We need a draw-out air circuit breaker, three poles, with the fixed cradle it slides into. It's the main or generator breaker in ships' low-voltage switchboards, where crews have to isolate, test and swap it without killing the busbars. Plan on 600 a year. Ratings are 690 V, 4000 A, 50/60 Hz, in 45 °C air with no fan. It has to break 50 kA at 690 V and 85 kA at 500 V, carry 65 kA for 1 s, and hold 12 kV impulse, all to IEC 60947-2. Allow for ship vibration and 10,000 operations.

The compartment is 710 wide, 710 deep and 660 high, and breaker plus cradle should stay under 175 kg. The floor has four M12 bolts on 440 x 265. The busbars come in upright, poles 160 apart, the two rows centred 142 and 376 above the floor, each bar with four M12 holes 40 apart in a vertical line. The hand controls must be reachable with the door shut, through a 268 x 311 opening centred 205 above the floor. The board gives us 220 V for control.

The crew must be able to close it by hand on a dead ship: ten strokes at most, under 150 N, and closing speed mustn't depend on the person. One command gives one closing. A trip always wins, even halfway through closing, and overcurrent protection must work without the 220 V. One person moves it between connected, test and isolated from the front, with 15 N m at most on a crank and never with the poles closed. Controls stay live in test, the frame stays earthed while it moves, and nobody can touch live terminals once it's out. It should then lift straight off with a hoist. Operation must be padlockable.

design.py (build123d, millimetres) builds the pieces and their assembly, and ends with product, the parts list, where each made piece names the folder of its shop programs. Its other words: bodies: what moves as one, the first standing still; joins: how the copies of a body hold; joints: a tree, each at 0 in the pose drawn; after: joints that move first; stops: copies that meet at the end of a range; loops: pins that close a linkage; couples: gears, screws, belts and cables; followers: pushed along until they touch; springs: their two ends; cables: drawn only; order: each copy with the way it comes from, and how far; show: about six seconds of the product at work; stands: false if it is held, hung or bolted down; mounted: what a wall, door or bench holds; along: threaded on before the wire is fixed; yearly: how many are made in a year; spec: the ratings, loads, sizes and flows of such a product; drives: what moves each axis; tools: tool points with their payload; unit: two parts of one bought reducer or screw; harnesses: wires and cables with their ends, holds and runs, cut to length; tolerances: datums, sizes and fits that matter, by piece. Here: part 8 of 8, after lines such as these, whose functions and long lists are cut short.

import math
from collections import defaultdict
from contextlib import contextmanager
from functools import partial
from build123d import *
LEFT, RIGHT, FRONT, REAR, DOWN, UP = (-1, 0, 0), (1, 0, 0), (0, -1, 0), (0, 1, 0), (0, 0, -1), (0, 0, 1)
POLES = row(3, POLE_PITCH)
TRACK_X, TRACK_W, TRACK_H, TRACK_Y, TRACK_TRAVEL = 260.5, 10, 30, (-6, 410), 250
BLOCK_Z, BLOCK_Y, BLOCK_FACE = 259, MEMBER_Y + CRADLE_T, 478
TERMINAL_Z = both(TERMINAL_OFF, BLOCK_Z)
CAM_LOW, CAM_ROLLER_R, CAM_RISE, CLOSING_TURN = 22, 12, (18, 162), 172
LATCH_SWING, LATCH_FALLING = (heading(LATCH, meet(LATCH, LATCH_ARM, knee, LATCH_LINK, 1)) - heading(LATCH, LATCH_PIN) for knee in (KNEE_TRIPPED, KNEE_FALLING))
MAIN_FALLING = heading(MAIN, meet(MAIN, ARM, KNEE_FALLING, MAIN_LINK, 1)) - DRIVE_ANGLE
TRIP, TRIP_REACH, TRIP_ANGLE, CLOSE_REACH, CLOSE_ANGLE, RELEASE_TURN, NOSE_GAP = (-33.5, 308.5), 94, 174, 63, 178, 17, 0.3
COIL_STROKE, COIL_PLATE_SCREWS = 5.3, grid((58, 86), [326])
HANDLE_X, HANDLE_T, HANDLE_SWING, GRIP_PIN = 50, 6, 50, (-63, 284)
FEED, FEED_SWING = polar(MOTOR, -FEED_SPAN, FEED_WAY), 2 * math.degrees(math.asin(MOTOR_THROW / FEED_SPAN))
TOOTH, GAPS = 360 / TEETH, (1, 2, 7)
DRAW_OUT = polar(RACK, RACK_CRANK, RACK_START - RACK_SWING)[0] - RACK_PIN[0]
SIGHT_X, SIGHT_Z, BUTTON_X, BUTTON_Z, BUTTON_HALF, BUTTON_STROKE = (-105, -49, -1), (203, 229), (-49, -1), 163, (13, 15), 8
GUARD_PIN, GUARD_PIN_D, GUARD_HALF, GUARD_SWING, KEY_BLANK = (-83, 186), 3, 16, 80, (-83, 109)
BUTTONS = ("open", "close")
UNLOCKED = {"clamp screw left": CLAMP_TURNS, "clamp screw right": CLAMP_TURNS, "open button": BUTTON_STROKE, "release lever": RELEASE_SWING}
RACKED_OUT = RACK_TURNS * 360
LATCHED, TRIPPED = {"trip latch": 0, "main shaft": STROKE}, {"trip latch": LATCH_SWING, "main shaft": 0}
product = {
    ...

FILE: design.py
    "show": [
        {"move": {"close guard": -GUARD_SWING, "open guard": -GUARD_SWING, "close button": BUTTON_STROKE}, "seconds": 0.3},
        {"move": {"closing coil": COIL_STROKE, "cam shaft": CAM_RISE[0]}, "seconds": 0.1, "steady": True},
        {"move": {"closing coil": 0, "close button": 0}, "seconds": 0.1},
        {"move": {"cam shaft": 135, **LATCHED}, "seconds": 0.1, "steady": True},
        {"move": {"cam shaft": CLOSING_TURN}, "seconds": 0.1},
        {"move": LATCHED, "seconds": 1.2},
        {"move": {"open button": BUTTON_STROKE}, "seconds": 0.1},
        {"move": {"shunt trip": COIL_STROKE, "trip actuator": COIL_STROKE, "trip latch": LATCH_FALLING, "main shaft": MAIN_FALLING}, "seconds": 0.1, "steady": True},
        {"move": {"shunt trip": 0, "trip actuator": 0, **TRIPPED}, "seconds": 0.1, "steady": True},
        {"move": TRIPPED, "seconds": 1.2},
        {"move": {"handle": HANDLE_SWING, "cam shaft": CLOSING_TURN + 2 * TOOTH}, "seconds": 0.3},
        {"move": {"handle": 0, "motor": 360, "cam shaft": CLOSING_TURN + 3 * TOOTH, **UNLOCKED}, "seconds": 0.3},
        {"move": {"racking screw": RACKED_OUT}, "seconds": 0.7},
        {"move": {"extension rail left": TRACK_TRAVEL, "extension rail right": TRACK_TRAVEL}, "seconds": 0.3},
    ],
    "spec": {"grams": 159000, "size": [644, 640, 598], "volts": 690, "amps": 4000, "hz": 50, "ka": 85, "bil_kv": 12, "watts_lost": 800, "cooling": "AN", "ip": "IP20", "ambient": 45,
             "mates": [["Bolt M8x20-1", "stud M8"], ["Bolt M8x20-2", "stud M8"]],
             "work": [{"drive": "racking screw", "by": "arm", "out": "draw-out", "travel": round(DRAW_OUT) - 1, "newtons": 1500},
                      {"drive": "motor", "by": "motor", "out": "feed lever", "travel": round(FEED_SWING), "newtons": 34000, "rated": 5000},
                      *[{"drive": f"{name} button", "by": "finger", "out": shaft, "travel": RELEASE_TURN, "newtons": 300} for name, shaft in zip(BUTTONS, ("trip shaft", "closing shaft"))]],
             # A hand on the charging handle and on the racking crank; the side force of an 85 kA fault on a terminal.
             "loads": [{"joint": "handle", "newtons": 250}, {"joint": "racking screw", "newton_metres": 15},
                       {"on": "Terminal-1", "newtons": 4800, "way": list(RIGHT), "at": [POLES[0], BLOCK_FACE, TERMINAL_Z[0]]}],
             "swap": {"pull": list(FRONT), "grip": "Side plate-1", "release": "release lever", "live": False, "tools": True}},
}
product["show"] = product["show"][:1] + [{"move": {"close guard": 0, "open guard": 0}, "seconds": 4}]
